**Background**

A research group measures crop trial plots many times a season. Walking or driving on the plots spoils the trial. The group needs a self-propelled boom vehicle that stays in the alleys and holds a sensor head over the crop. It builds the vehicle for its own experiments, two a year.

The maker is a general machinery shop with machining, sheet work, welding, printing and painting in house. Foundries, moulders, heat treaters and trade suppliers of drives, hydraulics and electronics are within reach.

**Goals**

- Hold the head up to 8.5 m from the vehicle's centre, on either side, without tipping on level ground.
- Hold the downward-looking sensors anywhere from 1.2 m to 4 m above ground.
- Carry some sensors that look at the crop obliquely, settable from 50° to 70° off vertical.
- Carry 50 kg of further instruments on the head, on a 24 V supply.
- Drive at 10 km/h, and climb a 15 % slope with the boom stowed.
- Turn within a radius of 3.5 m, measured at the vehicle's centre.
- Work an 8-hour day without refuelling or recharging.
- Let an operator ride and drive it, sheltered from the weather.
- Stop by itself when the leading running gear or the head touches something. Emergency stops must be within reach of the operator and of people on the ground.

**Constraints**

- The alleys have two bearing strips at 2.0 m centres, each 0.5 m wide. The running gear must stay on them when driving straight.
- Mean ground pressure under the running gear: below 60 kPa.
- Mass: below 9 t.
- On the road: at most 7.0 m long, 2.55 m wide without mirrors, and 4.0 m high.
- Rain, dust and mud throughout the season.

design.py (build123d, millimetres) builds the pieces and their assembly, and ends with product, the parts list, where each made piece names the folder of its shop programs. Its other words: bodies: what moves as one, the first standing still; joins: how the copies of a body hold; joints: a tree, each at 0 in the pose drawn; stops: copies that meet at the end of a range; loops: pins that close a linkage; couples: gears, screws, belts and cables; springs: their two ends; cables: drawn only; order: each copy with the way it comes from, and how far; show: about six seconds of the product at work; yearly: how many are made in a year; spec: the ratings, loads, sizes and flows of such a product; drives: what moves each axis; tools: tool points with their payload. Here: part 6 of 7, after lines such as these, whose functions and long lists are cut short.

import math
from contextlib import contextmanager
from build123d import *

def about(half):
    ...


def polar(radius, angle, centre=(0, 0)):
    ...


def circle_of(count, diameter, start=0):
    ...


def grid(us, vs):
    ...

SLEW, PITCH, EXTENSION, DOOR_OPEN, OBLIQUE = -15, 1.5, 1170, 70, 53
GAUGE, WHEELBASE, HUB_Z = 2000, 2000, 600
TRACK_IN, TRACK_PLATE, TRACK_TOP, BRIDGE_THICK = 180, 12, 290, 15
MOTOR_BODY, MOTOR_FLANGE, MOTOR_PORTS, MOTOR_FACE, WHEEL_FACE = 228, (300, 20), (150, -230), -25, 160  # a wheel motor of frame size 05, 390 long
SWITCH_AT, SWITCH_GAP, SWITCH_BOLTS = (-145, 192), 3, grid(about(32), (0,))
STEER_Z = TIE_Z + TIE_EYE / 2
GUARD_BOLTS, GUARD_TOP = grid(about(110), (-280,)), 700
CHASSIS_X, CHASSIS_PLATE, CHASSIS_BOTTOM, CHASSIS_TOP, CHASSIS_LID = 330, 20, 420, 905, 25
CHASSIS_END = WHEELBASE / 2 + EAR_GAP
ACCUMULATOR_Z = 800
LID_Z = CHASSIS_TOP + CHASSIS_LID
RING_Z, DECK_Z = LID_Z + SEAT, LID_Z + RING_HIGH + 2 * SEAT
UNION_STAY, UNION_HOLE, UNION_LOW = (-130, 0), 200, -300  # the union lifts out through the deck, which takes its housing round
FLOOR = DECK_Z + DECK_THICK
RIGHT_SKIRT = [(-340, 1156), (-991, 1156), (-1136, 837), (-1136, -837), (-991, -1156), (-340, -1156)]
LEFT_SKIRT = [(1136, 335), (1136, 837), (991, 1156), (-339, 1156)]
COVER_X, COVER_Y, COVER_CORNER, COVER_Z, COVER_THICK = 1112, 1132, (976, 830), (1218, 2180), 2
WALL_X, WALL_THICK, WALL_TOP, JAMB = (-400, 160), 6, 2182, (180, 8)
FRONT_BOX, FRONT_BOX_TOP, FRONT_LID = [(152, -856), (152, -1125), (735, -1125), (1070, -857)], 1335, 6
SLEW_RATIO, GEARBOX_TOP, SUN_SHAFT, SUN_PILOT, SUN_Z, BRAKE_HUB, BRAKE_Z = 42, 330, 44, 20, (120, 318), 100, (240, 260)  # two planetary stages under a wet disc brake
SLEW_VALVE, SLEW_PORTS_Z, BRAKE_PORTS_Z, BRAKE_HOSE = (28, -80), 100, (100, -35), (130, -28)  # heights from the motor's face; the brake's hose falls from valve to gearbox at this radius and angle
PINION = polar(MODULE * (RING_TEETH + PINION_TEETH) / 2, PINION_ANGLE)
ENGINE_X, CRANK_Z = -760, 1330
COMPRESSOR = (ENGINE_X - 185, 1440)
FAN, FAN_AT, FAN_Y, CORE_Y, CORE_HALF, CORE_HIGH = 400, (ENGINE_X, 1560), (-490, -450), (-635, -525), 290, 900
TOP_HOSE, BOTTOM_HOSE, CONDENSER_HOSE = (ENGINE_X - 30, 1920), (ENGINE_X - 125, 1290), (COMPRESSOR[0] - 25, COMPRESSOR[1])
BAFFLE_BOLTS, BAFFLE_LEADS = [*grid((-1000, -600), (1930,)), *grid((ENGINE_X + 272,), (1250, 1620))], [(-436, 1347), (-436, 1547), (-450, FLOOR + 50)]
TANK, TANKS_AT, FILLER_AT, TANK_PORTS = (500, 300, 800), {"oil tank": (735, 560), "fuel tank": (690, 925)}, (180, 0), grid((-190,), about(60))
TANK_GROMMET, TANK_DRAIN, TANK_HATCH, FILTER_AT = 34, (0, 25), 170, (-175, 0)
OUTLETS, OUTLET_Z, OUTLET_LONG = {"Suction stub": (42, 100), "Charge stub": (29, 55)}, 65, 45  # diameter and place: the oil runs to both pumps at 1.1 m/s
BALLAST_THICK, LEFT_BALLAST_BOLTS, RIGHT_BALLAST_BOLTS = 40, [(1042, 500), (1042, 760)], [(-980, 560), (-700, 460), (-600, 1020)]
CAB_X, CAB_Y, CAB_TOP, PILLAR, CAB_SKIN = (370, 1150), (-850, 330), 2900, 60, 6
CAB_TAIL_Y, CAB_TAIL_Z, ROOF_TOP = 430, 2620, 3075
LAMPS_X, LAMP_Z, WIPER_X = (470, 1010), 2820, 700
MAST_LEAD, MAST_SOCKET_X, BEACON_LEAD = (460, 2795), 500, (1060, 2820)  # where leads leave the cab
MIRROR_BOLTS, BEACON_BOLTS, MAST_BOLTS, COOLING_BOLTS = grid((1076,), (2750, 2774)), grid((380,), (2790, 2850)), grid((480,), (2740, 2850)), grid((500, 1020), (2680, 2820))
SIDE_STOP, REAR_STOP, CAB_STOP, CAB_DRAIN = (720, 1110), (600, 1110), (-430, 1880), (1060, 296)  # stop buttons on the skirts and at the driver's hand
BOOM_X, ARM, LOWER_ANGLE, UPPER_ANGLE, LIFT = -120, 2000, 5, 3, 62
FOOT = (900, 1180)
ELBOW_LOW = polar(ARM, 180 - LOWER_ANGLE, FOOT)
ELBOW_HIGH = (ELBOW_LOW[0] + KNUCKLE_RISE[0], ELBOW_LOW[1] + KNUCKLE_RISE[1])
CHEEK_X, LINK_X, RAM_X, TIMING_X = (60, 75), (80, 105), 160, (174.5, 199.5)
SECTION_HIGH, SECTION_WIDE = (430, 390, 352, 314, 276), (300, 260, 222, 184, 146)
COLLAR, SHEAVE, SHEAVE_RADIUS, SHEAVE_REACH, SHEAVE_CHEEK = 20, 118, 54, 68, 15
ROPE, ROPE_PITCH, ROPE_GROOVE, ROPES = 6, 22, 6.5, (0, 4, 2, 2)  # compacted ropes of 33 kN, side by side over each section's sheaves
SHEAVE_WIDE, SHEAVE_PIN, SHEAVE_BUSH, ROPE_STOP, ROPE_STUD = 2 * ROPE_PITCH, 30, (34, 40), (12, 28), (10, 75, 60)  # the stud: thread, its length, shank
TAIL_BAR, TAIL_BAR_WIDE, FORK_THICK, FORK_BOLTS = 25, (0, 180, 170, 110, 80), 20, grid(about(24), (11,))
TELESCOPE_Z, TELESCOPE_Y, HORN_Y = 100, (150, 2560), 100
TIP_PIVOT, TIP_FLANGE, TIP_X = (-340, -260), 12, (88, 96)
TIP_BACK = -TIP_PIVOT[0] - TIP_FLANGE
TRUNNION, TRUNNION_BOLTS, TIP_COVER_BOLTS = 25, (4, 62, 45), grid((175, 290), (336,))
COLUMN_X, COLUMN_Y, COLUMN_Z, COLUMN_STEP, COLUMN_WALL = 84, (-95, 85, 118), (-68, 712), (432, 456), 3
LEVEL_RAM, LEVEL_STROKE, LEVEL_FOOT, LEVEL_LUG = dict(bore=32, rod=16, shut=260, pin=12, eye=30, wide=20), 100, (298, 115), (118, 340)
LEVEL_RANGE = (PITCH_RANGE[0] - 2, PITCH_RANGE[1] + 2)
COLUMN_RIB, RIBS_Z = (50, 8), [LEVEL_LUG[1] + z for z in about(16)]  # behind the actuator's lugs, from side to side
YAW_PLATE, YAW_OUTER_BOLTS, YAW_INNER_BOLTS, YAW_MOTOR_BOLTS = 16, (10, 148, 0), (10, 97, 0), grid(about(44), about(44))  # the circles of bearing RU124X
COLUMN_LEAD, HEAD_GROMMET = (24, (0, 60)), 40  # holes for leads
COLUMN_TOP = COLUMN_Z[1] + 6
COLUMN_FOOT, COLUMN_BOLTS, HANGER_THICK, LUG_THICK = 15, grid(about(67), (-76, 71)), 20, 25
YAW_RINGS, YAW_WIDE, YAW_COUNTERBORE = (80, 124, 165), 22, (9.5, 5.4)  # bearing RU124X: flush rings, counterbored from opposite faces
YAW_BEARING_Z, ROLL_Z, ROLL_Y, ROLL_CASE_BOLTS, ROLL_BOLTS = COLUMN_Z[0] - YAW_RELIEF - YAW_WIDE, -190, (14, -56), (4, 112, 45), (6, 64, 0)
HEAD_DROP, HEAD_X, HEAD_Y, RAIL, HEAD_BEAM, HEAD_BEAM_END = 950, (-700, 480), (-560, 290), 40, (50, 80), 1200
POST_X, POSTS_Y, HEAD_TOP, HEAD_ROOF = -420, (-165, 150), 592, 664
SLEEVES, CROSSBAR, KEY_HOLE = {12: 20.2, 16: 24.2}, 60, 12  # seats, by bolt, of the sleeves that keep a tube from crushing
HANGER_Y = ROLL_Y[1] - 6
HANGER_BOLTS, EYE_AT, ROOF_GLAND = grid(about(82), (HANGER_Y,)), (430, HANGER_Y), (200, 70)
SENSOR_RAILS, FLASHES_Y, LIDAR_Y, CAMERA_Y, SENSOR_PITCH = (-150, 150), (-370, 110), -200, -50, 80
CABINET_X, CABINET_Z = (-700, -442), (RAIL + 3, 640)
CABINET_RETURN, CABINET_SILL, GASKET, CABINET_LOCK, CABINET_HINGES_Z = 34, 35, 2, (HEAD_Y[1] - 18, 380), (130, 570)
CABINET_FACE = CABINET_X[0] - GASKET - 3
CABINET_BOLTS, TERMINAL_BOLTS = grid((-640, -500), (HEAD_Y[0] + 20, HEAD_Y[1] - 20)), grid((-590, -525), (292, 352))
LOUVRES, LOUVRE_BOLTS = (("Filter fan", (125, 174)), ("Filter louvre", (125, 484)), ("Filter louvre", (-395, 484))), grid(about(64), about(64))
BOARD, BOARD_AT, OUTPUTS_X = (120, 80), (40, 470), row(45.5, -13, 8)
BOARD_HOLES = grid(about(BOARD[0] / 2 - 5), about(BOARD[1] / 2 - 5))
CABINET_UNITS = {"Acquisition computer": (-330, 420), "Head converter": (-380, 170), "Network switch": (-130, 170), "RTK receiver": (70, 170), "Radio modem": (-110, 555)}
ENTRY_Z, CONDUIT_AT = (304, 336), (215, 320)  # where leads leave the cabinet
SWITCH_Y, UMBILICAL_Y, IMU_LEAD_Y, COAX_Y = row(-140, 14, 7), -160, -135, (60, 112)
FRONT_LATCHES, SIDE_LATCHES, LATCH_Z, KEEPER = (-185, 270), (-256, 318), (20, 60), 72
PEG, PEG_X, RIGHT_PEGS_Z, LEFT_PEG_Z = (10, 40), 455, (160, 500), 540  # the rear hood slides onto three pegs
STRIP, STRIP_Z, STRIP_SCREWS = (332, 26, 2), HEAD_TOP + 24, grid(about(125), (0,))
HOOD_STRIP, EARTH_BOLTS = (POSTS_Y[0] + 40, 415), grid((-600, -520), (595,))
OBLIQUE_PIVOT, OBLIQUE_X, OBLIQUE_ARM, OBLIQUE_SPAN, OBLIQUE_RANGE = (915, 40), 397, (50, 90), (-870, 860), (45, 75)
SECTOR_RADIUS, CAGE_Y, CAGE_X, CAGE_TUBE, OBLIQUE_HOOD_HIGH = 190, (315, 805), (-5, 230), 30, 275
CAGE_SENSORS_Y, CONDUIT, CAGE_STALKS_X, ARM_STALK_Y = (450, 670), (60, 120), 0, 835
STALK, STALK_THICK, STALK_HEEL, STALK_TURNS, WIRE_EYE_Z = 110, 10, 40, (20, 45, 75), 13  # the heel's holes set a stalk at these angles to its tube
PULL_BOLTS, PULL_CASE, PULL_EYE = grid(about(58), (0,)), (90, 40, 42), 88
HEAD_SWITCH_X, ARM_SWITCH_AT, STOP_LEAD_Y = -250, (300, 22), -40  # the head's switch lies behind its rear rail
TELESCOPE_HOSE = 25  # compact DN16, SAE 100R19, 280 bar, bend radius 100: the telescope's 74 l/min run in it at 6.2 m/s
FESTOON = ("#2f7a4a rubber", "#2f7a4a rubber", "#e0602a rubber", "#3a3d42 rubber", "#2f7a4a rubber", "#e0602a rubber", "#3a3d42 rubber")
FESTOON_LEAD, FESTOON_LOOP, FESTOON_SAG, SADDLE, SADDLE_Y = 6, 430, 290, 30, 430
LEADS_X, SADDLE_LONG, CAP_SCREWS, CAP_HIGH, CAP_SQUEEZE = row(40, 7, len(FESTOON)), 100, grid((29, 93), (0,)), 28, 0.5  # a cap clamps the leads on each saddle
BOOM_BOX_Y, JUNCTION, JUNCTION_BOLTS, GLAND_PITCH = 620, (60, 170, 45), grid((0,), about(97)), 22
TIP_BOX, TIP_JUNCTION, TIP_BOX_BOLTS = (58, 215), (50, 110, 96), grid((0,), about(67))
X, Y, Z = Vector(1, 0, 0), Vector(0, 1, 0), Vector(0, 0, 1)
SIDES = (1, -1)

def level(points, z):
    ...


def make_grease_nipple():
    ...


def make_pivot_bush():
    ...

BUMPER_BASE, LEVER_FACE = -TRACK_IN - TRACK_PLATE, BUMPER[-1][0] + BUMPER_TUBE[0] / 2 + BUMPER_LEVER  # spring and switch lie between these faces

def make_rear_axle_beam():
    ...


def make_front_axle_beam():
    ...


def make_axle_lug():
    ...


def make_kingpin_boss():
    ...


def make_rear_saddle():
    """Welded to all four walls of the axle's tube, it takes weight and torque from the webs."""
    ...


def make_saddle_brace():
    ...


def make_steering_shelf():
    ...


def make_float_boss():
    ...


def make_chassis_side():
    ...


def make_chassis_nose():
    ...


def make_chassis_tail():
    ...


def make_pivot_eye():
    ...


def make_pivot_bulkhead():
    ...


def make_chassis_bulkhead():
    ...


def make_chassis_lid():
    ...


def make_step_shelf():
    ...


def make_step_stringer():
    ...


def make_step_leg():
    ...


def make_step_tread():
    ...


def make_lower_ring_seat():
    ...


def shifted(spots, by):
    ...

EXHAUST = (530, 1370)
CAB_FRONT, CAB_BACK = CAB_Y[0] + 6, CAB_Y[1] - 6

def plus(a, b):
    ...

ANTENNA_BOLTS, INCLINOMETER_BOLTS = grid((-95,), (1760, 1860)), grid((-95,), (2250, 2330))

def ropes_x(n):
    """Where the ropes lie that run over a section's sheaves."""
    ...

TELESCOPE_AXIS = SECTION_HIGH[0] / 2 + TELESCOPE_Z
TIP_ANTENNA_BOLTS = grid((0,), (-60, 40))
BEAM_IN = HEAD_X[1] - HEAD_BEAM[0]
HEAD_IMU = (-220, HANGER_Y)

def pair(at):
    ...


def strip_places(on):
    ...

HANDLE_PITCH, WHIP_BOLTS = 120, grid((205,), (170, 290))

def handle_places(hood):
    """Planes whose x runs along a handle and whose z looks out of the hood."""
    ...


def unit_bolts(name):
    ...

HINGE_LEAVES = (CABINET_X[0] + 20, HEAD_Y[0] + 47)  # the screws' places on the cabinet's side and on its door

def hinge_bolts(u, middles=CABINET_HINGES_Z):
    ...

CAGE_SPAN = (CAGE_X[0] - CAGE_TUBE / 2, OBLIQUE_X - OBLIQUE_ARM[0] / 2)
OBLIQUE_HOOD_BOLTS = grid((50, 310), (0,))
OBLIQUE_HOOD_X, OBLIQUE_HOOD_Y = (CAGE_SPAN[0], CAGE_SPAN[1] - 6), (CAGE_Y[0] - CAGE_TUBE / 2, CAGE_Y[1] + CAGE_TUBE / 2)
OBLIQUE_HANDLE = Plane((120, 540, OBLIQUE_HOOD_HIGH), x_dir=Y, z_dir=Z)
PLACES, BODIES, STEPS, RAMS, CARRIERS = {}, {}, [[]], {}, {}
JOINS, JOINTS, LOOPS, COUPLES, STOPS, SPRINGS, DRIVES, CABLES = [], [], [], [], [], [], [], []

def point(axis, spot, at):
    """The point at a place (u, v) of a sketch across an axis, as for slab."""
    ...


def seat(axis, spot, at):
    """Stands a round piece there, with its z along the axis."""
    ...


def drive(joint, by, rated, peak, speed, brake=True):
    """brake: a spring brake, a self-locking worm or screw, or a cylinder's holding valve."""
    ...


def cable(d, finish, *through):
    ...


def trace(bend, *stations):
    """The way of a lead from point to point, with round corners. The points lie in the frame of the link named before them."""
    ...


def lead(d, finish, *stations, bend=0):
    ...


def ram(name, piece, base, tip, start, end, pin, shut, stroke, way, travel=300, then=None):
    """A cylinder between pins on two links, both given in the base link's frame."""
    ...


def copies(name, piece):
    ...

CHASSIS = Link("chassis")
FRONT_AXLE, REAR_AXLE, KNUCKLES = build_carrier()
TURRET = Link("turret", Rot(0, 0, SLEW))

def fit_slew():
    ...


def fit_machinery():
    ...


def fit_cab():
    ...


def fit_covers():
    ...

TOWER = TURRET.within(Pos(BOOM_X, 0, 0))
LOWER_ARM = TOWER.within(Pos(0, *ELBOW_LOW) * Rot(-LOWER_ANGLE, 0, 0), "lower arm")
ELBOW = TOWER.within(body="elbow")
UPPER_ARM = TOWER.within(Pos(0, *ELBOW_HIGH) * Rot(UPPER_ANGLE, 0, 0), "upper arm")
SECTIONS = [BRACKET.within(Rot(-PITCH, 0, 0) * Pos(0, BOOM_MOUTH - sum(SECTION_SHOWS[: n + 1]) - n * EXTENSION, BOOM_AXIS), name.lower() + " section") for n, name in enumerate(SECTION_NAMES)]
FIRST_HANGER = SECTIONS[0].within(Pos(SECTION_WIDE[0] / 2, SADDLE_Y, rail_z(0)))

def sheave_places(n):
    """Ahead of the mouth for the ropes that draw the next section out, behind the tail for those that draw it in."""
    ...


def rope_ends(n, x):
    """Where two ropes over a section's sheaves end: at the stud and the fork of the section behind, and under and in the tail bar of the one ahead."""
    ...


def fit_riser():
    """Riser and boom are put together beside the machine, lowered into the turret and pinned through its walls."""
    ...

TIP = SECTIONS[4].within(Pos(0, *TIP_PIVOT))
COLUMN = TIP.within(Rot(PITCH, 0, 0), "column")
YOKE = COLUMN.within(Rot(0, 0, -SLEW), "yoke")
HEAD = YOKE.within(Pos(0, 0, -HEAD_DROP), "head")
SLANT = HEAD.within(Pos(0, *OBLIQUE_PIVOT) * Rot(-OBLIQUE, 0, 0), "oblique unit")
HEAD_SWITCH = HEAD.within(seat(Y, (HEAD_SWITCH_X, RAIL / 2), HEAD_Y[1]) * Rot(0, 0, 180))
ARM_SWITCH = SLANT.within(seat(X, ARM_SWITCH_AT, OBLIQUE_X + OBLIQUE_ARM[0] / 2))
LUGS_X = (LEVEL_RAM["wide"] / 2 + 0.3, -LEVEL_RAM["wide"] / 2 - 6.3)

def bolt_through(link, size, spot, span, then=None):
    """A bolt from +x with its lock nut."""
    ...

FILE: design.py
def fit_column():
    base = COLUMN_Z[0] + YAW_PLATE
    TIP.put("Tip box", seat(-Y, TIP_BOX, TIP_BACK), -Y, 120, then=Z * 400)
    TIP.screws("Cap screw M6x16", shifted(TIP_BOX_BOLTS, TIP_BOX), -Y, TIP_BACK - 6)
    with COLUMN.aside("column", Z, 500):
        back = COLUMN.put("Column back")
        ribs = [COLUMN.put("Column rib", Pos(0, 0, z), -Y, 60, weld=back) for z in RIBS_Z]
        sheets = [COLUMN.put("Column side", Pos(x, 0, 0), X * side, 60, weld=[back, *ribs]) for side, x in zip(SIDES, (COLUMN_X - COLUMN_WALL, -COLUMN_X))]
        bosses = [COLUMN.put("Column boss", seat(X * -side, (0, 0), side * COLUMN_X), X * side, 40, weld=sheet) for side, sheet in zip(SIDES, sheets)]
        front = COLUMN.put("Column front", way=-Y, travel=100, weld=sheets)
        COLUMN.put("Column foot", way=-Z, travel=60, weld=[front, back, *sheets])
        COLUMN.put("Column top", travel=60, weld=sheets)
        for x in LUGS_X:
            COLUMN.put("Actuator lug", Pos(x, *LEVEL_LUG), Y, 60, weld=back)
        for side, boss in zip(SIDES, bosses):
            COLUMN.put("Column bush", seat(X * -side, (0, 0), side * COLUMN_X), X * side, 40, press=boss)
        COLUMN.put("Column grommet", seat(Y, COLUMN_LEAD[1], COLUMN_Y[1] + COLUMN_WALL), Y, 30)
        COLUMN.put("Tip antenna", Pos(0, -10, COLUMN_TOP), Z, 60)
        COLUMN.screws("Cap screw M6x12", TIP_ANTENNA_BOLTS, Z, COLUMN_TOP + 4, Z * 80)
        with COLUMN.aside("yaw drive", -Z, 420):
            COLUMN.put("Yaw plate")
            motor = COLUMN.put("Yaw gearmotor case", Pos(0, 0, base), Z, 80), YOKE.put("Yaw gearmotor shaft", Pos(0, 0, base), beside=True)
            COLUMN.screws("Cap screw M6x20", YAW_MOTOR_BOLTS, Z, base + 8)
        COLUMN.screws("Cap screw M10x35", COLUMN_BOLTS, -Z, COLUMN_Z[0])
    for side in SIDES:
        TIP.put("Trunnion", seat(X * -side, (0, 0), side * TIP_X[1]), X * side, 60)
        TIP.screws("Cap screw M8x16", circle_of(*TRUNNION_BOLTS), X * side, side * (TIP_X[1] + 8))
    lug = Vector(0, *LEVEL_LUG).rotate(Axis.X, PITCH)
    actuator = ram("levelling", "Levelling actuator", TIP, COLUMN, (0, *LEVEL_FOOT), lug, X, LEVEL_RAM["shut"], LEVEL_STROKE, Z, 50, [-X * 45, -Z * 550])
    for link, spot, out in ((TIP, LEVEL_FOOT, -Z), (COLUMN, LEVEL_LUG, Z + Y * 0.6)):
        bolt_through(link, "M12x50", spot, (LUGS_X[1], LUGS_X[0] + 6), out * 200)
    TIP.put("Tip cover", travel=100)
    for side in SIDES:
        TIP.screws("Button screw M5x12", TIP_COVER_BOLTS, X * side, side * (TIP_X[1] + 2))
    with YOKE.aside("yoke", -Z, 80):
        hub = YOKE.put("Yaw hub", Pos(0, 0, YAW_BEARING_Z))
        hanger = YOKE.put("Yaw hanger", way=-Z, travel=60, weld=hub)
        for x in about(20):
            YOKE.put("Yaw gusset", Pos(x, 0, 0), Y, 60, weld=[hub, hanger])
        COLUMN.put("Yaw bearing outer ring", Pos(0, 0, YAW_BEARING_Z), Z, 60)
        YOKE.put("Yaw bearing inner ring", Pos(0, 0, YAW_BEARING_Z), beside=True)
        YOKE.screws("Cap screw M5x25", circle_of(*YAW_INNER_BOLTS), Z, YAW_BEARING_Z + YAW_WIDE - YAW_COUNTERBORE[1])
        COLUMN.put("Yaw spacer", Pos(0, 0, COLUMN_Z[0]), Z, 30)
    for spot in circle_of(*YAW_OUTER_BOLTS):  # the yoke is turned on its bearing, so that the driver passes the hanger
        COLUMN.screws("Cap screw M5x30", [spot], -Z, YAW_BEARING_Z + YAW_COUNTERBORE[1], [-Z * 5, Vector(spot), -Z * 300])
    roll = YOKE.put("Roll drive case", Pos(0, 0, ROLL_Z), -Y, 150), HEAD.put("Roll drive flange", Pos(0, 0, HEAD_DROP + ROLL_Z), beside=True)
    YOKE.screws("Cap screw M8x35", shifted(circle_of(*ROLL_CASE_BOLTS), (0, ROLL_Z)), Y, ROLL_Y[0] + HANGER_THICK)
    COLUMN.joint("head levelling", "hinge", TIP, (0, 0, 0), X, LEVEL_RANGE)
    YOKE.joint("head yaw", "hinge", COLUMN, (0, 0, YAW_BEARING_Z + 11), Z, about(180))
    HEAD.joint("head roll", "hinge", YOKE, (0, ROLL_Y[1] + 20, HEAD_DROP + ROLL_Z), Y, about(8))
    drive("head levelling", actuator, 1100, 1290, 3)
    drive("head yaw", motor, 90, 200, 60)
    drive("head roll", roll, 600, 800, 4)


def fit_sensor(link, piece, rail_x, half, y, z, side):
    """A sensor on one side of a rail, screwed from inside it."""
    link.put(piece, Pos(rail_x + side * half, y, z) * Rot(0, 0, 90 - 90 * side), -Z, 250)
    link.screws("Cap screw M6x12", grid(pair(y), (z,)), X * -side, rail_x + side * (half - 3), [X * -side * 2 * half, -Z * 100])


def fit_handle(link, plane):
    grip = link.within(Location(plane))
    grip.put("Handle", travel=60)
    grip.screws("Button screw M6x12", grid(about(HANDLE_PITCH / 2), (0,)), -Z, -2)


def fit_strips(on, out):
    for edge in (HEAD.within(Location(plane)) for plane in strip_places(on)):
        edge.put("Edge strip", travel=60)
        for kind, way in (("Button screw M5x12", out), ("Lock nut M5", -out)):
            edge.screws(kind, STRIP_SCREWS, way, way.Z * STRIP[2])


def fit_stalk(link, spot, z, along, turn, on):
    """A stalk under the end of a tube that points along that angle; it gives the place of its eye."""
    screws, tip = [spot, polar(-STALK_HEEL, along, spot)], polar(STALK, along + turn, spot)
    link.rivet_nuts(5, screws, -Z, z, on)
    link.put("Wire stalk", Pos(*spot, z - STALK_THICK / 2) * Rot(0, 0, along + turn) * Rot(180 * (turn < 0), 0, 0), -Z, 40)
    link.screws("Button screw M5x25", screws, -Z, z - STALK_THICK)
    link.put("Wire eye", Pos(*tip, z) * Rot(0, 0, along + turn), Z, 40)
    link.screws("Lock nut M5", [tip], -Z, z - STALK_THICK)
    return (*tip, z + WIRE_EYE_Z)


def fit_trip_wire(switch, on, link, eyes):
    switch.rivet_nuts(5, PULL_BOLTS, Z, 0, on)
    switch.put("Pull switch", travel=80)
    switch.screws("Button screw M5x25", PULL_BOLTS, Z, 5)
    lead(3, "steel", switch, (PULL_EYE + 6, PULL_CASE[1] / 2 - 8, PULL_CASE[2] / 2), link, *eyes)


def fit_cabinet():
    (front, back), near, inside = CABINET_X, HEAD_Y[0], CABINET_FACE + 3
    with HEAD.aside("cabinet", -X, 400):
        floor = HEAD.put("Cabinet floor")
        body = HEAD.put("Cabinet body", travel=60, weld=floor)
        HEAD.put("Door strip", Pos(front + 2, *CABINET_LOCK), Z, 400, weld=body)
        HEAD.put("Door sill", Pos(front, 0, 0), -X, 60, weld=[floor, body])
        header = HEAD.put("Door header", Pos(front, 0, 0), -X, 60, weld=body)
        HEAD.put("Cabinet lid", travel=80, weld=[body, header])
        HEAD.rivet_nuts(5, hinge_bolts(HINGE_LEAVES[0]), -Y, near, body)
        HEAD.put("Cable entry", Pos(back, 0, 0), X, 30)
        HEAD.put("Head grommet", seat(X, CONDUIT_AT, back), X, 30)
        HEAD.put("Terminal block", Pos(0, near + 2, 0), Y, 60, then=-X * 300)
        HEAD.screws("Button screw M5x12", TERMINAL_BOLTS, -Y, near)
        HEAD.screws("Button screw M5x12", EARTH_BOLTS, -Y, near)
        HEAD.screws("Lock nut M5", EARTH_BOLTS, Y, near + 2, [Y * 60 - Z * 60, -X * 300])
        for name, spot in CABINET_UNITS.items():
            HEAD.put(name, Pos(back - 2, *spot), -X, 300)
            HEAD.screws("Button screw M6x12", unit_bolts(name), X, back)
        posts = shifted(BOARD_HOLES, BOARD_AT)
        for spot in posts:
            HEAD.put("Standoff", seat(-X, spot, back - 2), -X, 300)
        HEAD.screws("Cap screw M3x8", posts, X, back)
        HEAD.put("Trigger board", Location(Plane((back - 18, *BOARD_AT), x_dir=-Y, z_dir=-X)), -X, 300)
        HEAD.screws("Cap screw M3x8", posts, -X, back - 19.6)
    HEAD.screws("Cap screw M6x20", CABINET_BOLTS, Z, CABINET_Z[0])
    HEAD.put("Door gasket", Pos(front, 0, 0), -X, 60, glue=body)
    with HEAD.aside("cabinet door", -X, 100):
        HEAD.put("Cabinet door")
        for piece, spot in LOUVRES:
            HEAD.put(piece, Pos(CABINET_FACE, *spot), -X, 80)
            HEAD.screws("Button screw M5x12", shifted(LOUVRE_BOLTS, spot), X, inside)
        for z in CABINET_HINGES_Z:
            HEAD.put("Cabinet hinge", Pos(0, 0, z), -Y, 80)
        HEAD.screws("Button screw M5x12", hinge_bolts(HINGE_LEAVES[1]), X, inside)
    HEAD.screws("Button screw M5x16", hinge_bolts(HINGE_LEAVES[0]), -Y, near - 4)
    HEAD.put("Cabinet lock", seat(-X, CABINET_LOCK, CABINET_FACE), -X, 40)

def fit_oblique_unit(sector):
    half = CAGE_TUBE / 2
    with SLANT.aside("oblique unit", Z, 500):
        arm = SLANT.put("Oblique arm", Pos(OBLIQUE_X, 0, 0))
        for piece, y in (("Pivot sleeve", 0), ("Clamp sleeve", -SECTOR_RADIUS)):
            SLANT.put(piece, seat(X, (y, 0), CAGE_SPAN[1]), X, 70, weld=arm)
        bars = [SLANT.put("Cage bar", Pos(0, y, 0), -X, 60, weld=arm) for y in CAGE_Y]
        for x in CAGE_X:
            SLANT.put("Cage rail", Pos(x, 0, 0), Z, 60, weld=bars)
        for y, side, bar in zip(OBLIQUE_HOOD_Y, (-1, 1), bars):
            SLANT.rivet_nuts(5, OBLIQUE_HOOD_BOLTS, Y * side, y, bar)
        for piece, x, y in (("Flash", CAGE_X[1], CAGE_SENSORS_Y[1]), ("Lidar", CAGE_X[0], CAGE_SENSORS_Y[0]), ("Camera", CAGE_X[0], CAGE_SENSORS_Y[1])):
            fit_sensor(SLANT, piece, x, half, y, 0, 1)
        with SLANT.aside("oblique hood", Z, 320):
            sheet = SLANT.put("Oblique hood")
            for y, side in zip(OBLIQUE_HOOD_Y, (-1, 1)):
                SLANT.put("Oblique hood end", Pos(0, y + side, 0), Y * side, 40, weld=sheet)
            SLANT.put("Head grommet", seat(-Y, CONDUIT, OBLIQUE_HOOD_Y[0] - 2), -Y, 30)
            fit_handle(SLANT, OBLIQUE_HANDLE)
        for y, side in zip(OBLIQUE_HOOD_Y, (-1, 1)):
            SLANT.screws("Button screw M5x16", OBLIQUE_HOOD_BOLTS, Y * side, y + 2 * side)
        stalks = [fit_stalk(SLANT, (CAGE_STALKS_X, y), -half, 180, turn, bar) for y, turn, bar in zip(CAGE_Y, (20, -45), bars)]
        stalks.append(fit_stalk(SLANT, (OBLIQUE_X, ARM_STALK_Y), -OBLIQUE_ARM[1] / 2, 90, -45, arm))
        fit_trip_wire(ARM_SWITCH, arm, SLANT, stalks[::-1])
    inner = OBLIQUE_X - OBLIQUE_ARM[0] / 2
    bolt_through(HEAD, "M16x130", OBLIQUE_PIVOT, (inner, HEAD_X[1]))
    SLANT.screws("Washer M12", [(-SECTOR_RADIUS, 0)], X, BEAM_IN)
    bolt_through(SLANT, "M12x80", (-SECTOR_RADIUS, 0), (inner, BEAM_IN + 2.5))
    span = [angle - OBLIQUE for angle in OBLIQUE_RANGE]
    SLANT.joint("oblique tilt", "hinge", HEAD, (OBLIQUE_X, 0, 0), -X, span, holds_by=[arm, sector])
    STOPS.extend({"joint": "oblique tilt", "at": at, "between": [BODIES[SLANT.body][-2], sector]} for at in span)


def fit_head():
    with HEAD.aside("head", -Y, 30, -Z * 400):
        beam = HEAD.put("Head beam")
        HEAD.put("Pivot sleeve", seat(X, OBLIQUE_PIVOT, BEAM_IN), X, 70, weld=beam)
        rails = [HEAD.put(name, way=-X, travel=60, weld=beam) for name in ("Head front rail", "Head rear rail")]
        _, middle = (HEAD.put("Head side rail", Pos(x, 0, RAIL / 2), Z, 60, weld=rails) for x in (HEAD_X[0] + RAIL / 2, POST_X))
        for x, turn in zip(SENSOR_RAILS, (0, 180)):
            HEAD.put("Sensor rail", Pos(x, 0, RAIL / 2) * Rot(0, turn, 0), Z, 60, weld=rails)
        posts = [HEAD.put("Long post", Pos(POST_X, y, 0), Z, 60, weld=on) for y, on in ((HEAD_Y[0] + RAIL / 2, rails[0]), (POSTS_Y[1], middle))]
        posts += [HEAD.put("Short post", Pos(BEAM_IN + HEAD_BEAM[0] / 2, y, 0), Z, 60, weld=beam) for y in POSTS_Y]
        for spot, y, on in (*((spot, POSTS_Y[0] + 18, posts[2]) for spot in grid((PEG_X,), RIGHT_PEGS_Z)), ((POST_X, LEFT_PEG_Z), POSTS_Y[1] + RAIL / 2, posts[1])):
            HEAD.put("Hood peg", seat(Y, spot, y), Y, 40, weld=on)
        HEAD.put("Post gusset", way=-Y, travel=40, weld=[posts[0], rails[0]])
        top = HEAD.put("Head top frame", travel=60, weld=posts)
        crossbar = HEAD.put("Head crossbar", Pos(0, HANGER_Y, HEAD_TOP + 10 + CROSSBAR / 2), Z, 60, weld=top)
        for spot in (*HANGER_BOLTS, EYE_AT):
            HEAD.put("Crossbar sleeve", seat(Z, spot, HEAD_TOP + 10), Z, 80, weld=crossbar)
        sector = HEAD.put("Sector", way=-X, travel=60, weld=beam)
        for rail, y in zip(rails, (HEAD_Y[0] + RAIL / 2, HEAD_Y[1] - RAIL / 2)):
            HEAD.rivet_nuts(6, [spot for spot in CABINET_BOLTS if spot[1] == y], Z, RAIL, rail)
        HEAD.rivet_nuts(5, grid(FRONT_LATCHES, LATCH_Z[:1]), -Y, HEAD_Y[0], rails[0])
        HEAD.rivet_nuts(5, grid(SIDE_LATCHES, LATCH_Z[1:]), X, HEAD_X[1], beam)
        HEAD.rivet_nuts(6, grid(pair(HEAD_IMU[0]), HEAD_IMU[1:]), Z, HEAD_ROOF - 2, crossbar)
        with HEAD.aside("head roof", Z, 100):
            HEAD.put("Head roof")
            fit_strips("roof", Z)
        HEAD.put("Head grommet", Pos(*ROOF_GLAND, HEAD_ROOF), Z, 30)
        with HEAD.aside("head lug", Z, 60):
            foot = HEAD.put("Head foot")
            HEAD.put("Head lug", travel=60, weld=foot)
        HEAD.screws("Hexagon bolt M12x100", HANGER_BOLTS, Z, HEAD_ROOF + 10)
        HEAD.put("Eye bolt", Pos(*EYE_AT, HEAD_ROOF) * Rot(0, 0, -45), Z, 120)
        HEAD.screws("Lock nut M12", [*HANGER_BOLTS, EYE_AT], -Z, HEAD_TOP)
        HEAD.put("Inertial unit", Pos(*HEAD_IMU, HEAD_ROOF) * Rot(0, 0, 90), Z, 60)
        HEAD.screws("Cap screw M6x25", grid(pair(HEAD_IMU[0]), HEAD_IMU[1:]), Z, HEAD_ROOF + 6)
        for x, side in zip(SENSOR_RAILS, (-1, 1)):
            for y in FLASHES_Y:
                fit_sensor(HEAD, "Flash", x, RAIL / 2, y, RAIL / 2, side)
        for x, side, camera in zip(SENSOR_RAILS, SIDES, ("Multispectral camera", "Camera")):
            for piece, y in (("Lidar", LIDAR_Y), (camera, CAMERA_Y)):
                fit_sensor(HEAD, piece, x, RAIL / 2, y, RAIL / 2, side)
        fit_cabinet()
        latches = {"front": [*(seat(-Y, (x, LATCH_Z[0]), HEAD_Y[0]) for x in FRONT_LATCHES), seat(X, (SIDE_LATCHES[0], LATCH_Z[1]), HEAD_X[1])], "rear": [seat(X, (SIDE_LATCHES[1], LATCH_Z[1]), HEAD_X[1])]}
        for name, *way in (("front", Vector(0.5, -0.85, 0.1).normalized(), 1000), ("rear", Y, PEG[1] + 5, [X * 100, Z * 700])):
            with HEAD.aside(name + " hood", *way):
                HEAD.put(name.capitalize() + " hood")
                for latch in map(HEAD.within, latches[name]):
                    latch.put("Hood latch", travel=40)
                    latch.screws("Button screw M5x12", [(0, KEEPER)], -Z, -2)
                for plane in handle_places(name):
                    fit_handle(HEAD, plane)
                if name == "rear":
                    fit_strips("hood", -Z)
                    HEAD.put("Whip antenna", Pos(HEAD_X[1], 0, 0), X, 60)
                    HEAD.screws("Button screw M6x12", WHIP_BOLTS, -X, HEAD_X[1] - 2)
            for latch in map(HEAD.within, latches[name]):
                latch.screws("Button screw M5x25", [(0, 0)], Z, 5)
        x = BEAM_IN + HEAD_BEAM[0] / 2
        corners = (((HEAD_X[0] + 25, HEAD_Y[1] - RAIL / 2), 180, -45), ((HEAD_X[0] + 25, HEAD_Y[0] + RAIL / 2), 180, 75), ((x, HEAD_Y[0] + 25), -90, 45), ((x, HEAD_BEAM_END - 25), 90, -20))
        fit_trip_wire(HEAD_SWITCH, rails[1], HEAD, [fit_stalk(HEAD, spot, 0, *angles, on) for (spot, *angles), on in zip(corners, (*rails[::-1], beam, beam))])
        fit_oblique_unit(sector)
    HEAD.screws("Cap screw M8x35", shifted(circle_of(*ROLL_BOLTS), (0, HEAD_DROP + ROLL_Z)), -Y, ROLL_Y[1] - LUG_THICK)  # 1.25 d of thread in the steel flange


fit_slew()
fit_riser()
fit_machinery()
fit_cab()
fit_covers()
fit_column()
fit_head()


HOSE, LOOM = "black rubber", "#26282c rubber"


def pipe_chassis():
    """From the rotary union to the wheel motors, the steering and the float cylinders, and from the brake valve to the brakes and the accumulator."""
    stem, port_x, valve_z, (port, port_y) = WHEELBASE / 2 - 35, GAUGE / 2 + MOTOR_PORTS[1] + 25, LID_Z + UNION_LOW - 30, GUARD_BOLTS[-1]
    for axle, knuckles, end in ((FRONT_AXLE, KNUCKLES[:2], "front"), (REAR_AXLE, KNUCKLES[2:], "rear")):
        frame = axle.within(body="chassis")
        for side, knuckle in zip(SIDES, knuckles):
            for d, finish, k in ((20, HOSE, -1), (8, LOOM, 0), (20, HOSE, 1), (10, HOSE, 2)):  # oil, speed encoder, oil, brake and speed pilot
                start = [(side * 28, stem, 700 + 24 * k)] if k < 2 else [(side * 20, stem - 10, valve_z), (side * 20, stem - 60, valve_z), (side * 90, 780, 790)]
                lead(d, finish, frame, *start, (side * 190, 600, 760 + 24 * k), (side * 190, 300, 790 + 24 * k), (side * 480, 300, 790 + 24 * k), (side * 640, 330, 860 + 24 * k),
                     axle.within(body=knuckle.body), (side * 720, 190, 640 + 24 * k), (side * port_x, 150, HUB_Z + 22 * k), (side * port_x, math.sqrt((MOTOR_PORTS[0] / 2) ** 2 - (22 * k) ** 2), HUB_Z + 22 * k))
            if end == "front":  # from the slip ring to the bumper's switch
                x, (y, z) = side * (GAUGE / 2 + LEVER_FACE + 18), SWITCH_AT
                lead(6, LOOM, frame, (side * 28, stem, 656), (side * 190, 600, 716), (side * 190, 300, 746), (side * 480, 300, 746), (side * 640, 330, 812), axle.within(body=knuckle.body), (side * 720, 190, 590), (side * 750, 170, 470),
                     axle.within(body=knuckle.body.replace("knuckle", "track frame")), (x, 120, TRACK_TOP + 30), (x, y, TRACK_TOP + 30), (x, y, z + 20))
            x, z = (side * 9, 850) if end == "front" else (side * 245, 800)
            lead(12, HOSE, frame, (side * 12, stem - 8, 790), (side * 12, 560, 820), (x, 180, z), (x, -225, z), axle, (x, -200, 660), (side * port, -200, 640), (side * port, port_y + 15, 640))
        x, z = (0, 878) if end == "front" else (230, 815)
        lead(6, LOOM, frame, (0, stem - 10, 830), (0, 560, 838), (x, 180, z), (x, -245, z), axle, (x, -220, 700), (0, -228, 620), (0, -228, STEER_Z + 25))
    for side, hand in zip(SIDES, ("left", "right")):
        for d, finish, x, drop, at in ((10, HOSE, 18, 0, (70, 20, 50)), (10, HOSE, 22, 18, (193, 12, 44)), (6, LOOM, 14, 36, (98, 20, 50))):  # oil, oil, encoder and pressure sensors
            lead(d, finish, FRONT_AXLE.within(body="chassis"), (side * 30, stem, 810 - drop), (side * 30, 560, 835 - drop), (side * x, 180, 868 - drop), (side * x, -240, 868 - drop),
                 RAMS[hand + " float"], (at[0], -side * 95, at[2]), (at[0], -side * at[1], at[2]))
    vessel = CHASSIS_END + CHASSIS_PLATE + 90
    lead(10, HOSE, CHASSIS, (-60, 0, valve_z), (-130, 0, valve_z), (-130, 440, 680), (-236, 820, 785), *level([(-250, CHASSIS_END + 20), (-305, vessel - 44), (-288, vessel), (-215, vessel)], ACCUMULATOR_Z))
    lead(6, LOOM, CHASSIS, (45, 0, valve_z + 70), (100, 0, valve_z + 70), (100, 0, valve_z + 18))


def pipe_turret():
    low, tank_floor, pump = FLOOR + 24, FLOOR + BALLAST_THICK, ENGINE_X + 92
    (oil_x, oil_y), tank_top = TANKS_AT["oil tank"], tank_floor + TANK[2]
    for k in (0, 1):  # travel loop
        lead(25, HOSE, TURRET, (pump, 480, CRANK_Z - 20 + 45 * k), (-525 + 30 * k, 480, CRANK_Z - 20 + 45 * k), (-525 + 30 * k, 365 - 35 * k, low), (-110 - 50 * k, 365 - 35 * k, low), (-20 - 22 * k, 56 - 14 * k, low))
    for (bore, y), d, knees, inlet in zip(OUTLETS.values(), (50, 35), ((-520, -590), (-509, -549)), ((ENGINE_X + 40, 680, CRANK_Z), (pump, 595, CRANK_Z - 20))):  # to the gear pump, and to the charge pump
        y, z, deck = oil_y + y, tank_floor + OUTLET_Z, FLOOR + 5 + d / 2
        lead(d, HOSE, TURRET, (oil_x - TANK[0] / 2 - OUTLET_LONG, y, z), (352, y, z), (238, y, deck), (knees[0], y, deck), (knees[1], *inlet[1:]), inlet, bend=3.3 * d)
    head, head_z = oil_x + FILTER_AT[0] - 50, tank_top + 50  # both returns end in the filter
    lead(28, HOSE, TURRET, (-60, -490, low + 20), (-60, -300, low + 20), (110, -150, low + 20), (110, 150, low + 20), (70, 350, low + 20), (70, 575, low + 20), (330, 575, low + 20), (330, 575, head_z), (head, 575, head_z))
    lead(20, HOSE, TURRET, (-490, -525, 1716), (-490, 545, 1716), (-490, 545, FLOOR + 12), (-100, 545, FLOOR + 12), (60, 585, FLOOR + 12), (390, 585, FLOOR + 12), (390, 585, 1650), (390, 535, 1850), (390, 535, head_z), (head, 535, head_z))
    lead(20, HOSE, TURRET, (ENGINE_X + 45, 590, CRANK_Z + 95), (ENGINE_X + 45, 590, 1740), (-490, 590, 1740), (-490, -525, 1740))  # the travel pump's case to the oil cooler
    lead(16, HOSE, TURRET, (-58, 16, low), (-220, 297, low), (-455, 297, low), (-455, 515, CRANK_Z + 65), (pump, 515, CRANK_Z + 65))  # the wheel motors' case drain
    lead(TELESCOPE_HOSE, HOSE, TURRET, (ENGINE_X + 40, 735, CRANK_Z + 30), (-464, 735, CRANK_Z + 30), (-464, 430, low + 30), (-250, 430, low + 30), (-250, 100, low + 22), (-180, -300, low + 4), (-180, -490, low + 4), bend=105)
    for k, (x, y) in enumerate(shifted(TANK_PORTS, TANKS_AT["fuel tank"])):
        lead(10, HOSE, TURRET, (x, y, tank_top - 790), (x, y, tank_top + 50), (270 - 20 * k, y, tank_top + 50), (270 - 20 * k, 692, tank_top - 400), (270 - 20 * k, 692, FLOOR + 12 + 14 * k),
             (-460 + 15 * k, 692, FLOOR + 12 + 14 * k), (-460 + 15 * k, 692, 1500 + 20 * k), (-445, 150, 1500 + 20 * k), (ENGINE_X + 115, 150, 1500 + 20 * k))
    face, valve = FLOOR + GEARBOX_TOP, PINION[1] + SLEW_VALVE[1]
    for k in (0, 1):  # to the slew motor
        lead(12, HOSE, TURRET, (-120 + 18 * k, -490, low + 40), (-120 + 18 * k, -330, low + 40), (135, -140, low + 14 * k), (135, 336, low + 14 * k),
             (PINION[0] + 15 - 30 * k, 336, low + 14 * k), (PINION[0] + 15 - 30 * k, 336, face + SLEW_PORTS_Z), (PINION[0] + 15 - 30 * k, valve, face + SLEW_PORTS_Z))
    fall, (shuttle, brake) = polar(*BRAKE_HOSE, PINION), (face + z for z in BRAKE_PORTS_Z)  # the shuttle valve opens the brake
    lead(8, HOSE, TURRET, *level([(PINION[0] + SLEW_VALVE[0], fall[1]), fall], shuttle), *level([fall, polar(78, BRAKE_HOSE[1], PINION)], brake))
    for k in range(7):  # through the union: two each to the steering cylinders and the float, one to the brake valve
        x, z = 16 * (k % 3), low + 14 * (k // 3)
        lead(12, HOSE, TURRET, (-140 + x, -490, z), (-140 + x, -300, z), (x - 16, -150, z), (x - 16, -58, z))
    lead(36, HOSE, TURRET, (TOP_HOSE[0], -280, 1800), *(point(Y, TOP_HOSE, y) for y in (-280, CORE_Y[1])))  # coolant
    lead(36, HOSE, TURRET, *(point(Y, BOTTOM_HOSE, y) for y in (-350, CORE_Y[1])))
    lead(50, "steel", TURRET, (ENGINE_X - 140, 600, 1930), (ENGINE_X - 140, 800, 1930), (ENGINE_X - 140, 800, 1560), (ENGINE_X - 140, *EXHAUST), (-COVER_X - 20, *EXHAUST))
    compressor = COMPRESSOR[0]  # refrigerant: compressor, condenser, the cab's evaporator and back; and the evaporator's drain
    lead(14, HOSE, TURRET, *(point(Y, CONDENSER_HOSE, y) for y in (-370, CORE_Y[1])))
    for k, start in enumerate(([(compressor + 20, -370, 1420), (compressor + 20, -430, 1420), (compressor + 20, -430, FLOOR + 50), (-450, -430, FLOOR + 50), (-450, -690, FLOOR + 50), (-480, -790, FLOOR + 50)],
                               [(-480, -635, FLOOR + 66)])):
        z = FLOOR + 50 + 16 * k
        lead(14, HOSE, TURRET, *start, (-480, -965, z), (110, -965, z), (110, -790, z), (240, -790, z), (240, 20 + 16 * k, low), (461 - 16 * k, 20 + 16 * k, low),
             (461 - 16 * k, 295, low), (461 - 16 * k, 295, 2584 + 16 * k), (580 - 20 * k, 295, 2584 + 16 * k), (580 - 20 * k, 295, 2650))
    lead(10, HOSE, TURRET, (960, CAB_DRAIN[1], 2650), (960, CAB_DRAIN[1], 2605), (*CAB_DRAIN, 2590), (*CAB_DRAIN, DECK_Z - 20))


def wire_turret():
    outside, low, post = BAFFLE_LEADS[0][0], FLOOR + 10, FLOOR + 240
    lead(12, "#c02020 rubber", TURRET, (-680, -820, post), (-680, -820, post + 50), (outside, -720, post + 50), (outside, -400, post + 50), (outside, -40, 1420), (ENGINE_X + 190, -40, 1420), (ENGINE_X + 190, 30, 1420))
    lead(12, LOOM, TURRET, (-860, -820, post), (-860, -820, post + 80), (outside, -700, post + 64), (outside, -420, post + 64), (ENGINE_X + 140, -420, CRANK_Z), (ENGINE_X + 140, -350, CRANK_Z))
    lead(10, "#c02020 rubber", TURRET, (ENGINE_X + 180, -190, 1600), (ENGINE_X + 180, -60, 1600), (ENGINE_X + 190, -60, 1445), (ENGINE_X + 190, 30, 1445))
    lead(10, LOOM, TURRET, (-700, -960, post - 20), (-700, -960, 1660), (WALL_X[0] - WALL_THICK - 70, -960, 1660))
    lead(10, LOOM, TURRET, (outside, -960, 1625), (outside, -960, 1580))
    lead(8, LOOM, TURRET, (outside, -800, 1540), (outside, -300, 1540), (ENGINE_X + 115, -120, 1520))
    lead(8, LOOM, TURRET, (outside, -800, 1554), (outside, 520, 1554), (ENGINE_X + 160, 520, CRANK_Z + 125), (ENGINE_X + 60, 520, CRANK_Z + 125))  # swash control
    down = lambda y: (TURRET, (outside, y, 1380), (outside, y, low + 14))
    lead(10, LOOM, *down(-850), (-120, -850, low + 14), (-120, -810, low + 14))
    lead(10, LOOM, *down(-825), (-300, -825, low), (-300, -200, low), (-50, -33, low + 4))
    relay = lambda y: (TURRET, (WALL_X[0] - WALL_THICK - 70, y, 1640), (-505, y, 1640), (-505, y, low))  # to the stop buttons: in front, in the cab, at the side, and on to the rear
    lead(6, LOOM, *relay(-1000), (120, -1000, low), (120, -820, low), (260, -820, low), (260, -1040, low + 100), (260, -1040, FRONT_BOX_TOP + FRONT_LID))
    lead(6, LOOM, *relay(-985), (78, -985, low), (78, -400, low + 16), (300, -95, low + 16), (405, -95, low + 4), (405, CAB_STOP[0], low + 400), (405, CAB_STOP[0], CAB_STOP[1] - 34))
    lead(8, LOOM, *relay(-970), (-318, -970, low), (-318, -860, low - 5), (-318, -780, low - 5), (-318, -400, low + 8), (-318, -190, low + 8), (-56, -20, low + 8))  # to the slip ring, for the bumpers
    lead(6, LOOM, *relay(-945)[:3], (-505, -945, 1330), (WALL_X[0] - 46, -945, 1330), (WALL_X[0] - 46, -945, 1380))  # into the plug of the riser loom, for the trip wires
    (y, z), band = SIDE_STOP, RIGHT_SKIRT[2][0]
    lead(5, LOOM, *relay(-925), (-505, -730, low), (-1062, -730, low), (-1062, 300, low), (-1105, 380, low), (-1105, y - 3, z), (band, y - 3, z))
    lead(5, LOOM, TURRET, (band, y + 3, z), (-1105, y + 3, z), (-1105, 830, z), (-970, 1140, z), (380, 1140, z), (460, 1128, z), (REAR_STOP[0], 1128, z), (REAR_STOP[0], LEFT_SKIRT[2][1], z))
    lead(12, LOOM, *down(-900), (60, -900, low + 8), (60, -400, low + 8), (300, -60, low + 14), (450, -60, low + 14), (450, -600, low + 14), (610, -600, low + 14), (610, -680, low + 14))
    lead(8, LOOM, TURRET, (622, -680, low + 40), (700, -560, low + 20), (760, -300, low + 20), (760, -200, low + 20))
    inside = CAB_FRONT + CAB_SKIN
    for k, (*rest, (x, y, z)) in enumerate((
            [(LAMPS_X[0], inside + 50, LAMP_Z + 25), (LAMPS_X[0], CAB_FRONT, LAMP_Z + 25)], [(WIPER_X, inside + 30, 2880), (WIPER_X, inside + 30, LAMP_Z), (WIPER_X, CAB_FRONT, LAMP_Z)],
            [(LAMPS_X[1], inside + 50, 2880), (LAMPS_X[1], inside + 50, LAMP_Z + 25), (LAMPS_X[1], CAB_FRONT, LAMP_Z + 25)], [(600, 0, 2880), (600, 0, 2800), (600, CAB_BACK - CAB_SKIN - 240, 2800)],
            [(MAST_LEAD[0], 0, 2880), *level([*grid(MAST_LEAD[:1], (200, 360)), *grid((MAST_SOCKET_X,), (395, CAB_TAIL_Y))], MAST_LEAD[1])],
            [(BEACON_LEAD[0], 0, 2880), *level([(BEACON_LEAD[0], 200), *grid((BEACON_LEAD[0], CAB_X[1]), BEACON_BOLTS[0][:1])], BEACON_LEAD[1])])):
        lead(6, LOOM, TURRET, (590, -716 + 6.5 * k, 1120), (445, -770 + 8 * k, 1120), (445, -770 + 8 * k, 2800 + 80 * bool(k)), *rest, (x, y, z))


def climb(lane, side, x, z):
    """The way up the riser: round the foot, along the lower arm, through the elbow and onto the upper arm."""
    return (TOWER, (lane, 700, FLOOR + 66), (lane, 800, FLOOR + 26), (lane, 1000, FLOOR + 26), (lane, 1000, FOOT[1] + 120), LOWER_ARM, (lane, ARM - 150, 105), (lane, ARM - 400, 75), (lane, 330, 75),
            ELBOW, (lane, ELBOW_LOW[0] + 60, ELBOW_LOW[1] + 115), (lane, ELBOW_LOW[0] - 230 - 2 * lane, ELBOW_LOW[1] + 115), (side * x, ELBOW_LOW[0] - 230 - 2 * lane, ELBOW_HIGH[1] + z), UPPER_ARM, (side * x, -120, z + 8), (side * x, 150, z))


def pipe_riser():
    outer, top, start = SECTIONS[0], SECTION_HIGH[0] / 2, lambda lane: (TOWER, (lane, -490, FLOOR + 90), (lane, -250, FLOOR + 66))
    for k, (lane, x) in enumerate(((22, 160), (38, 178))):
        lead(14, HOSE, *start(-lane), *climb(-lane, -1, x, 88), (-x, 1380, 88), (-x, 1520, -20), RAMS["pitch"], (400, 10 - 20 * k, 90), (111, 10 - 20 * k, 70), bend=200)
    for k, (lane, x) in enumerate(((18, 156), (45, 184))):
        port = TELESCOPE_Y[1] - 20 + 40 * k
        lead(TELESCOPE_HOSE, HOSE, TOWER, (lane, -490, FLOOR + 84), (lane, 250, FLOOR + 84), *climb(lane, 1, x, 88), (x, 1620 + 40 * k, 88), (x + 30, 1720 + 40 * k, 280),
             outer, (235 + 27 * k, 2330, top + 140), (255 + 27 * k, port, TELESCOPE_AXIS + 85), (35, port, TELESCOPE_AXIS + 85), bend=200)
    for side, hand in zip(SIDES, ("left", "right")):
        for k in (0, 1):
            x = side * RAM_X - 9 + 18 * k
            lead(12, HOSE, TOWER, *((side * 44 - 7 + 14 * k, y, FLOOR + 103) for y in (-490, 200)), (x, 400, FLOOR + 103), (x, 480, FLOOR + 66), (x, 790, FLOOR + 66), (x, 790, 1260),
                 RAMS[hand + " lift"], (-50, 18 * k - 9, 70), (59, 18 * k - 9, 49))
    lead(6, LOOM, *start(-50), *climb(-50, -1, 169, 104), (-169, 1380, 104), (-169, 1520, 0), RAMS["pitch"], (400, 0, 110), (90, 0, 110), (90, 0, 79), bend=200)  # the cylinders' encoders
    lead(6, LOOM, TOWER, (22, -490, FLOOR + 104), (22, -250, FLOOR + 114), (44, 200, FLOOR + 114), (RAM_X, 400, FLOOR + 114), (RAM_X, 480, FLOOR + 80), (RAM_X, 805, FLOOR + 80), (RAM_X, 805, 1275), RAMS["left lift"], (-50, 0, 95), (80, 0, 95), (80, 0, 59))
    lead(6, LOOM, outer, (18, BOOM_BOX_Y - JUNCTION[1] / 2, top + 25), (18, 300, top + 25), (18, 300, TELESCOPE_AXIS - 41))
    lead(16, LOOM, TURRET, (WALL_X[0] - 32, -935, 1380), (WALL_X[0] - 32, -935, FLOOR + 34), TOWER, (-130, -935, FLOOR + 34), (-130, -300, FLOOR + 85), (-5, 150, FLOOR + 85), *climb(-5, 1, 130, 110), (170, 1480, 110), (200, 1580, 300),
         outer, (190, 2120, top + 110), (95, 1900, top + 10), (95, BOOM_BOX_Y + 260, top + 10), (0, BOOM_BOX_Y + 160, top + 25), (0, BOOM_BOX_Y + JUNCTION[1] / 2, top + 25), bend=150)
    for k, (bolts, half) in enumerate(((ANTENNA_BOLTS, 14), (INCLINOMETER_BOLTS, 18))):
        x, y = bolts[0][0] + half, (bolts[0][1] + bolts[1][1]) / 2
        lead(6, LOOM, outer, (-JUNCTION[0] / 2, BOOM_BOX_Y - GLAND_PITCH * k, top + 20), (-50 - 8 * k, BOOM_BOX_Y - GLAND_PITCH * k, top + 20), (-50 - 8 * k, y, top + 20 - 8 * k), (x, y, top + 20 - 8 * k))


def rope_boom():
    """Each inner section carries sheaves at both ends, over which the section behind it draws the one ahead out and in. The studs set both runs of rope, each against the other."""
    for n in (1, 2, 3):
        behind, section, ahead = SECTIONS[n - 1: n + 2]
        mouth, tail = (section.within(place) for place in sheave_places(n))
        for x in ropes_x(n):
            wrap = lambda fork: [fork.via((x, *polar(SHEAVE_RADIUS, 90 - a, (SHEAVE_REACH, 0))), (0, *polar(1, -a))) for a in (0, 90, 180)]
            anchor, notch, under, inside = rope_ends(n, x)
            cable(ROPE, "blackened steel", behind.via(anchor - Y * ROPE_STUD[2], -Y), *wrap(mouth), ahead.via(under + Y * ROPE_STOP[1], Y))
            cable(ROPE, "blackened steel", behind.via(notch - Y * ROPE_STOP[1], Y), *wrap(tail), ahead.via(inside + Y * TAIL_BAR, -Y), ahead.via(inside - Y * ROPE_STOP[1], -Y))


def hang_festoon():
    outer, top, r = SECTIONS[0], SECTION_HIGH[0] / 2, (SADDLE + FESTOON_LEAD) / 2
    hangers = [FIRST_HANGER, *(link for n in (1, 2, 3, 4) for link in reversed(CARRIERS[n]))]
    for k, finish in enumerate(FESTOON):
        x, y, on = LEADS_X[k], BOOM_BOX_Y + GLAND_PITCH * (k - 3), polar(r, 50, (0, -4))
        way = trace(20, outer, (JUNCTION[0] / 2, y, top + 20), (SECTION_WIDE[0] / 2 + x, y, top + 20), hangers[0], (x, *polar(70, -40, on)), (x, *on)) + [hangers[0].via((x, 0, r - 4), -Y)]
        for n, (here, there) in enumerate(zip(hangers, hangers[1:])):
            gone, drop = here.frame.inverse() * there.frame, (FESTOON_LOOP if n % 3 else FESTOON_SAG) - 6 * (k * 3 % 7)
            slope, sag = (0, here) if n % 3 else (40, here.within(body=SECTIONS[n // 3].body))
            way += [here.via((x, *polar(r, 180 - slope, (0, -4))), (0, *polar(1, 270 - slope))), sag.via((x, gone.position.Y / 2, -drop), -Y),
                    there.via((x, *polar(r, slope, (0, -4))), (0, *polar(1, 90 + slope))), there.via((x, 0, r - 4), -Y)]
        socket = (TIP_BOX[0] + GLAND_PITCH * (k % 2 - 0.5), TIP_BACK - 15 - GLAND_PITCH * (k // 2))
        way += trace(40, hangers[-1], (x, -r, -4), TIP, (SECTION_WIDE[4] / 2 + x, 367, 20 - 7 * k), (*socket, 20 - 7 * k), (*socket, TIP_BOX[1] - TIP_JUNCTION[1] / 2))
        cable(FESTOON_LEAD, finish, *way)

def wire_head():
    face, back, (low, high), half = TIP_BACK - TIP_JUNCTION[2], CABINET_X[1], ENTRY_Z, GLAND_PITCH / 2
    out = lambda side, z: (TIP, (TIP_BOX[0] + side * half, face, z), (TIP_BOX[0] + side * half, face - 56, z))
    lead(6, LOOM, TIP, (TIP_BOX[0], face + 20, 270), (TIP_BOX[0], face + 20, 350), (30, 215, 365), RAMS["levelling"], (225, 0, 46), (175, 0, 46))
    lead(8, LOOM, *out(-1, 245), COLUMN, (0, 170, 60), (0, 66, 60), (0, 66, 230), (0, 40, 230), bend=25)
    lead(8, LOOM, *out(-1, 205), (35, 185, 0), (20, 130, -110), YOKE, (40, 370, -150), (300, 340, ROLL_Z + 16), (300, -16, ROLL_Z + 16), (235, -16, ROLL_Z + 16), bend=50)

    def into_head(dx, dy):
        """From under the tip's box in a loop that lets the head yaw, and down through its roof."""
        x, y = plus(ROOF_GLAND, (dx, dy))
        return (TIP, (60 + dx, 130 - dy, -110), HEAD, (80 + dx, 370, HEAD_ROOF + 110 - dy), (x, 350, HEAD_ROOF + 80 - dy), (x, y, HEAD_ROOF + 80 - dy), (x, y, 480 + 4 * dy))

    from_switch = lambda k: (HEAD, (back - 30, SWITCH_Y[k], 225), (back - 30, SWITCH_Y[k], low))
    from_board = lambda k: (HEAD, (back - 22, BOARD_AT[0] - OUTPUTS_X[k], BOARD_AT[1] - BOARD[1] / 2), (back - 22, BOARD_AT[0] - OUTPUTS_X[k], high))
    lead(16, LOOM, *out(1, 175), (65, 190, 20), *into_head(0, -7), (-300, UMBILICAL_Y, high), (-570, UMBILICAL_Y, high), (-570, HEAD_Y[0] + 38, high))
    lead(7, FESTOON[0], *out(1, 215), (50, 150, 40), *into_head(-9, 6), (-300, SWITCH_Y[4], low), *from_switch(4)[:0:-1])
    lead(5, LOOM, COLUMN, (0, -97, COLUMN_TOP + 30), (0, -190, COLUMN_TOP + 30), (0, -170, 560), (110, -130, 440), (110, -40, 400), (100, 135, 440), (70, 140, 420), TIP, (75, 140, 300), (78, 150, 40), *into_head(9, 6),
         (-300, COAX_Y[0], low), (back - 45, COAX_Y[0], low), (back - 45, COAX_Y[0], 230), bend=35)
    inward = [x + side * (RAIL / 2 + 30) for x, side in zip(SENSOR_RAILS, SIDES)]
    for k, (x, y, z) in enumerate(((inward[0], LIDAR_Y, 204), (inward[1], LIDAR_Y, 204), (inward[0], CAMERA_Y, 125), (inward[1], CAMERA_Y, 115))):
        lead(7, FESTOON[0], *from_switch(k), (x - 60, SWITCH_Y[k], low), (x, y, low - 20), (x, y, z))
    flashes = [(x, y, 215) for x, y in grid([x - side * (RAIL / 2 + 50) for x, side in zip(SENSOR_RAILS, SIDES)], FLASHES_Y)]
    for k, (x, y, z) in enumerate((*flashes, (inward[0] + 30, CAMERA_Y + 30, 125), (inward[1] - 20, CAMERA_Y + 30, 115))):
        lead(6, LOOM, *from_board(k), (x - 70, BOARD_AT[0] - OUTPUTS_X[k], high), (x, y, high - 20), (x, y, z))
    lead(6, LOOM, HEAD, (back - 45, -190, 380), (back - 45, IMU_LEAD_Y, 380), (back - 45, IMU_LEAD_Y, high), (-300, IMU_LEAD_Y, high), (-300, 40, 560),
         *(Vector(*ROOF_GLAND, z) + Y * 12 for z in (560, HEAD_ROOF + 40)), (HEAD_IMU[0], 20, HEAD_ROOF + 25), (HEAD_IMU[0], HANGER_Y + 18, HEAD_ROOF + 20))
    lead(5, LOOM, HEAD, (back - 30, -60, 555), (back - 30, COAX_Y[1], 555), (back - 30, COAX_Y[1], low), (-300, COAX_Y[1], low), (250, 420, 100), (250, 560, 211),
         (HEAD_X[1] + 60, 480, 300), (HEAD_X[1] + 30, WHIP_BOLTS[0][0] + 60, 100), (HEAD_X[1] + 30, WHIP_BOLTS[0][0], 140))
    lead(10, LOOM, HEAD, (-540, HEAD_Y[0] + 20, 280), (-540, HEAD_Y[0] + 20, 170), (-540, -450, 170), (back - 52, -450, 170))  # from the terminals to the converter
    for (x, z), u in zip(EARTH_BOLTS, (-570, -545)):  # the screens' bonds to the cabinet
        lead(4, LOOM, HEAD, *(point(Y, spot, HEAD_Y[0] + 6) for spot in ((u, TERMINAL_BOLTS[-1][1] + 12), (u, 420), (x, z - 60), (x, z - 4))))
    for span in ((-272, -210), (-50, -15)):  # from the converter to the switch, and on to the receiver
        lead(8, LOOM, HEAD, *((back - 25, y, 170) for y in span))
    for y, z in ((-420, 227.5), (-200, 225)):  # the computer's supply, and its link to the switch
        lead(8, LOOM, HEAD, (back - 30, y, z), (back - 30, y, 310))
    for z in (BOARD_AT[1] - 2, BOARD_AT[1] + 12):  # the board's command and supply
        lead(6, LOOM, HEAD, (back - 22, -190, z), (back - 22, BOARD_AT[0] - BOARD[0] / 2, z))
    lead(7, FESTOON[0], HEAD, (back - 42, -110, 555), (back - 100, -110, 555), (back - 100, -110, 200), (back - 62, -110, 200))  # the modem
    lead(5, LOOM, HEAD, (-680, 73, 174), (-680, -490, 174), (-600, -490, 150), (-560, -330, 150), (back - 52, -330, 150))  # the fan
    gland = lambda side, out: (-PULL_CASE[0] / 2 - out, 10 * side, 30)  # the stop loop: from the terminals through both pull switches
    lead(6, LOOM, HEAD, (-540, HEAD_Y[0] + 38, low), (-570, -490, 285), (-570, STOP_LEAD_Y, low), (-380, STOP_LEAD_Y, low), (-380, 235, 50), (-150, 235, 50), (-150, 320, 50), HEAD_SWITCH, gland(1, 40), gland(1, 0))
    lead(6, LOOM, HEAD_SWITCH, gland(-1, 0), HEAD, (BEAM_IN - 4, 320, 10), (BEAM_IN - 4, 660, -5), (BEAM_IN + 10, 860, -8), SLANT, (BEAM_IN + 20, 130, -30), ARM_SWITCH, gland(-1, 50), gland(-1, 0))
    mouth = lambda k, dz: [(x, CONDUIT_AT[0] - 6 + 12 * k, CONDUIT_AT[1] + dz) for x in (back - 45, back - 6)]
    for k in (0, 1):  # into the oblique unit's conduit: two links from the switch, two triggers from the board
        y, z = SWITCH_Y[5 + k], 262 - 10 * k
        lead(7, FESTOON[0], HEAD, (back - 45, y, 225), (back - 45, y, z), (*mouth(k, 0)[0][:2], z), *mouth(k, -6))
        _, start, _ = from_board(6 + k)
        lead(6, LOOM, HEAD, start, (*start[:2], 385 + 8 * k), (*mouth(k, 0)[0][:2], 385 + 8 * k), *mouth(k, 6))
    end, lidar = OBLIQUE_HOOD_Y[0] + 40, CAGE_X[0] + CAGE_TUBE / 2
    lead(30, HOSE, HEAD, (back - 6, *CONDUIT_AT), (-380, *CONDUIT_AT), (300, CONDUIT_AT[0], 260), (330, 380, 60), (330, 480, -110), (300, 720, -110), SLANT, (200, -60, 40), (CONDUIT[0], 130, CONDUIT[1]), (CONDUIT[0], end, CONDUIT[1]), bend=130)
    for k, (x, y, z) in enumerate(((lidar + 30, CAGE_SENSORS_Y[0], 184), (lidar + 20, CAGE_SENSORS_Y[1], 95), (lidar + 50, CAGE_SENSORS_Y[1], 95), (CAGE_X[1] + CAGE_TUBE / 2 + 50, CAGE_SENSORS_Y[1], 195))):
        u = CONDUIT[0] - 10.5 + 7 * k
        lead(6, LOOM, SLANT, (u, end, CONDUIT[1]), (u, end + 25, CONDUIT[1]), (u, end + 25, 228 + 7 * k), (x, y, 228 + 7 * k), (x, y, z))


pipe_chassis()
pipe_turret()
wire_turret()
pipe_riser()
rope_boom()
hang_festoon()
wire_head()


if __name__ == "__main__":
    assembly = Compound(children=[
        *copies("Chassis lid", make_chassis_lid()),  # Chassis lid
        *copies("Lower ring seat", make_lower_ring_seat()),  # Lower ring seat
        *copies("Chassis side", make_chassis_side()),  # Chassis side
        *copies("Chassis bulkhead", make_chassis_bulkhead()),  # Chassis bulkhead
        *copies("Pivot bulkhead", make_pivot_bulkhead()),  # Pivot bulkhead
        *copies("Chassis nose", make_chassis_nose()),  # Chassis nose
        *copies("Chassis tail", make_chassis_tail()),  # Chassis tail
        *copies("Pivot eye", make_pivot_eye()),  # Pivot eye
        *copies("Float boss", make_float_boss()),  # Float boss
        *copies("Step shelf", make_step_shelf()),  # Step shelf
        *copies("Step leg", make_step_leg()),  # Step leg
        *copies("Step stringer", make_step_stringer()),  # Step stringer
        *copies("Step tread", make_step_tread()),  # Step tread
        *copies("Rear axle beam", make_rear_axle_beam()),  # Rear axle beam
        *copies("Rear saddle", make_rear_saddle()),  # Rear saddle
        *copies("Saddle brace", make_saddle_brace()),  # Saddle brace
        *copies("Axle lug", make_axle_lug()),  # Axle lug
        *copies("Kingpin boss", make_kingpin_boss()),  # Kingpin boss
        *copies("Steering shelf", make_steering_shelf()),  # Steering shelf
        *copies("Pivot bush", make_pivot_bush()),  # Pivot bush
        *copies("Grease nipple", make_grease_nipple()),  # Grease nipple
        *copies("Front axle beam", make_front_axle_beam()),  # Front axle beam
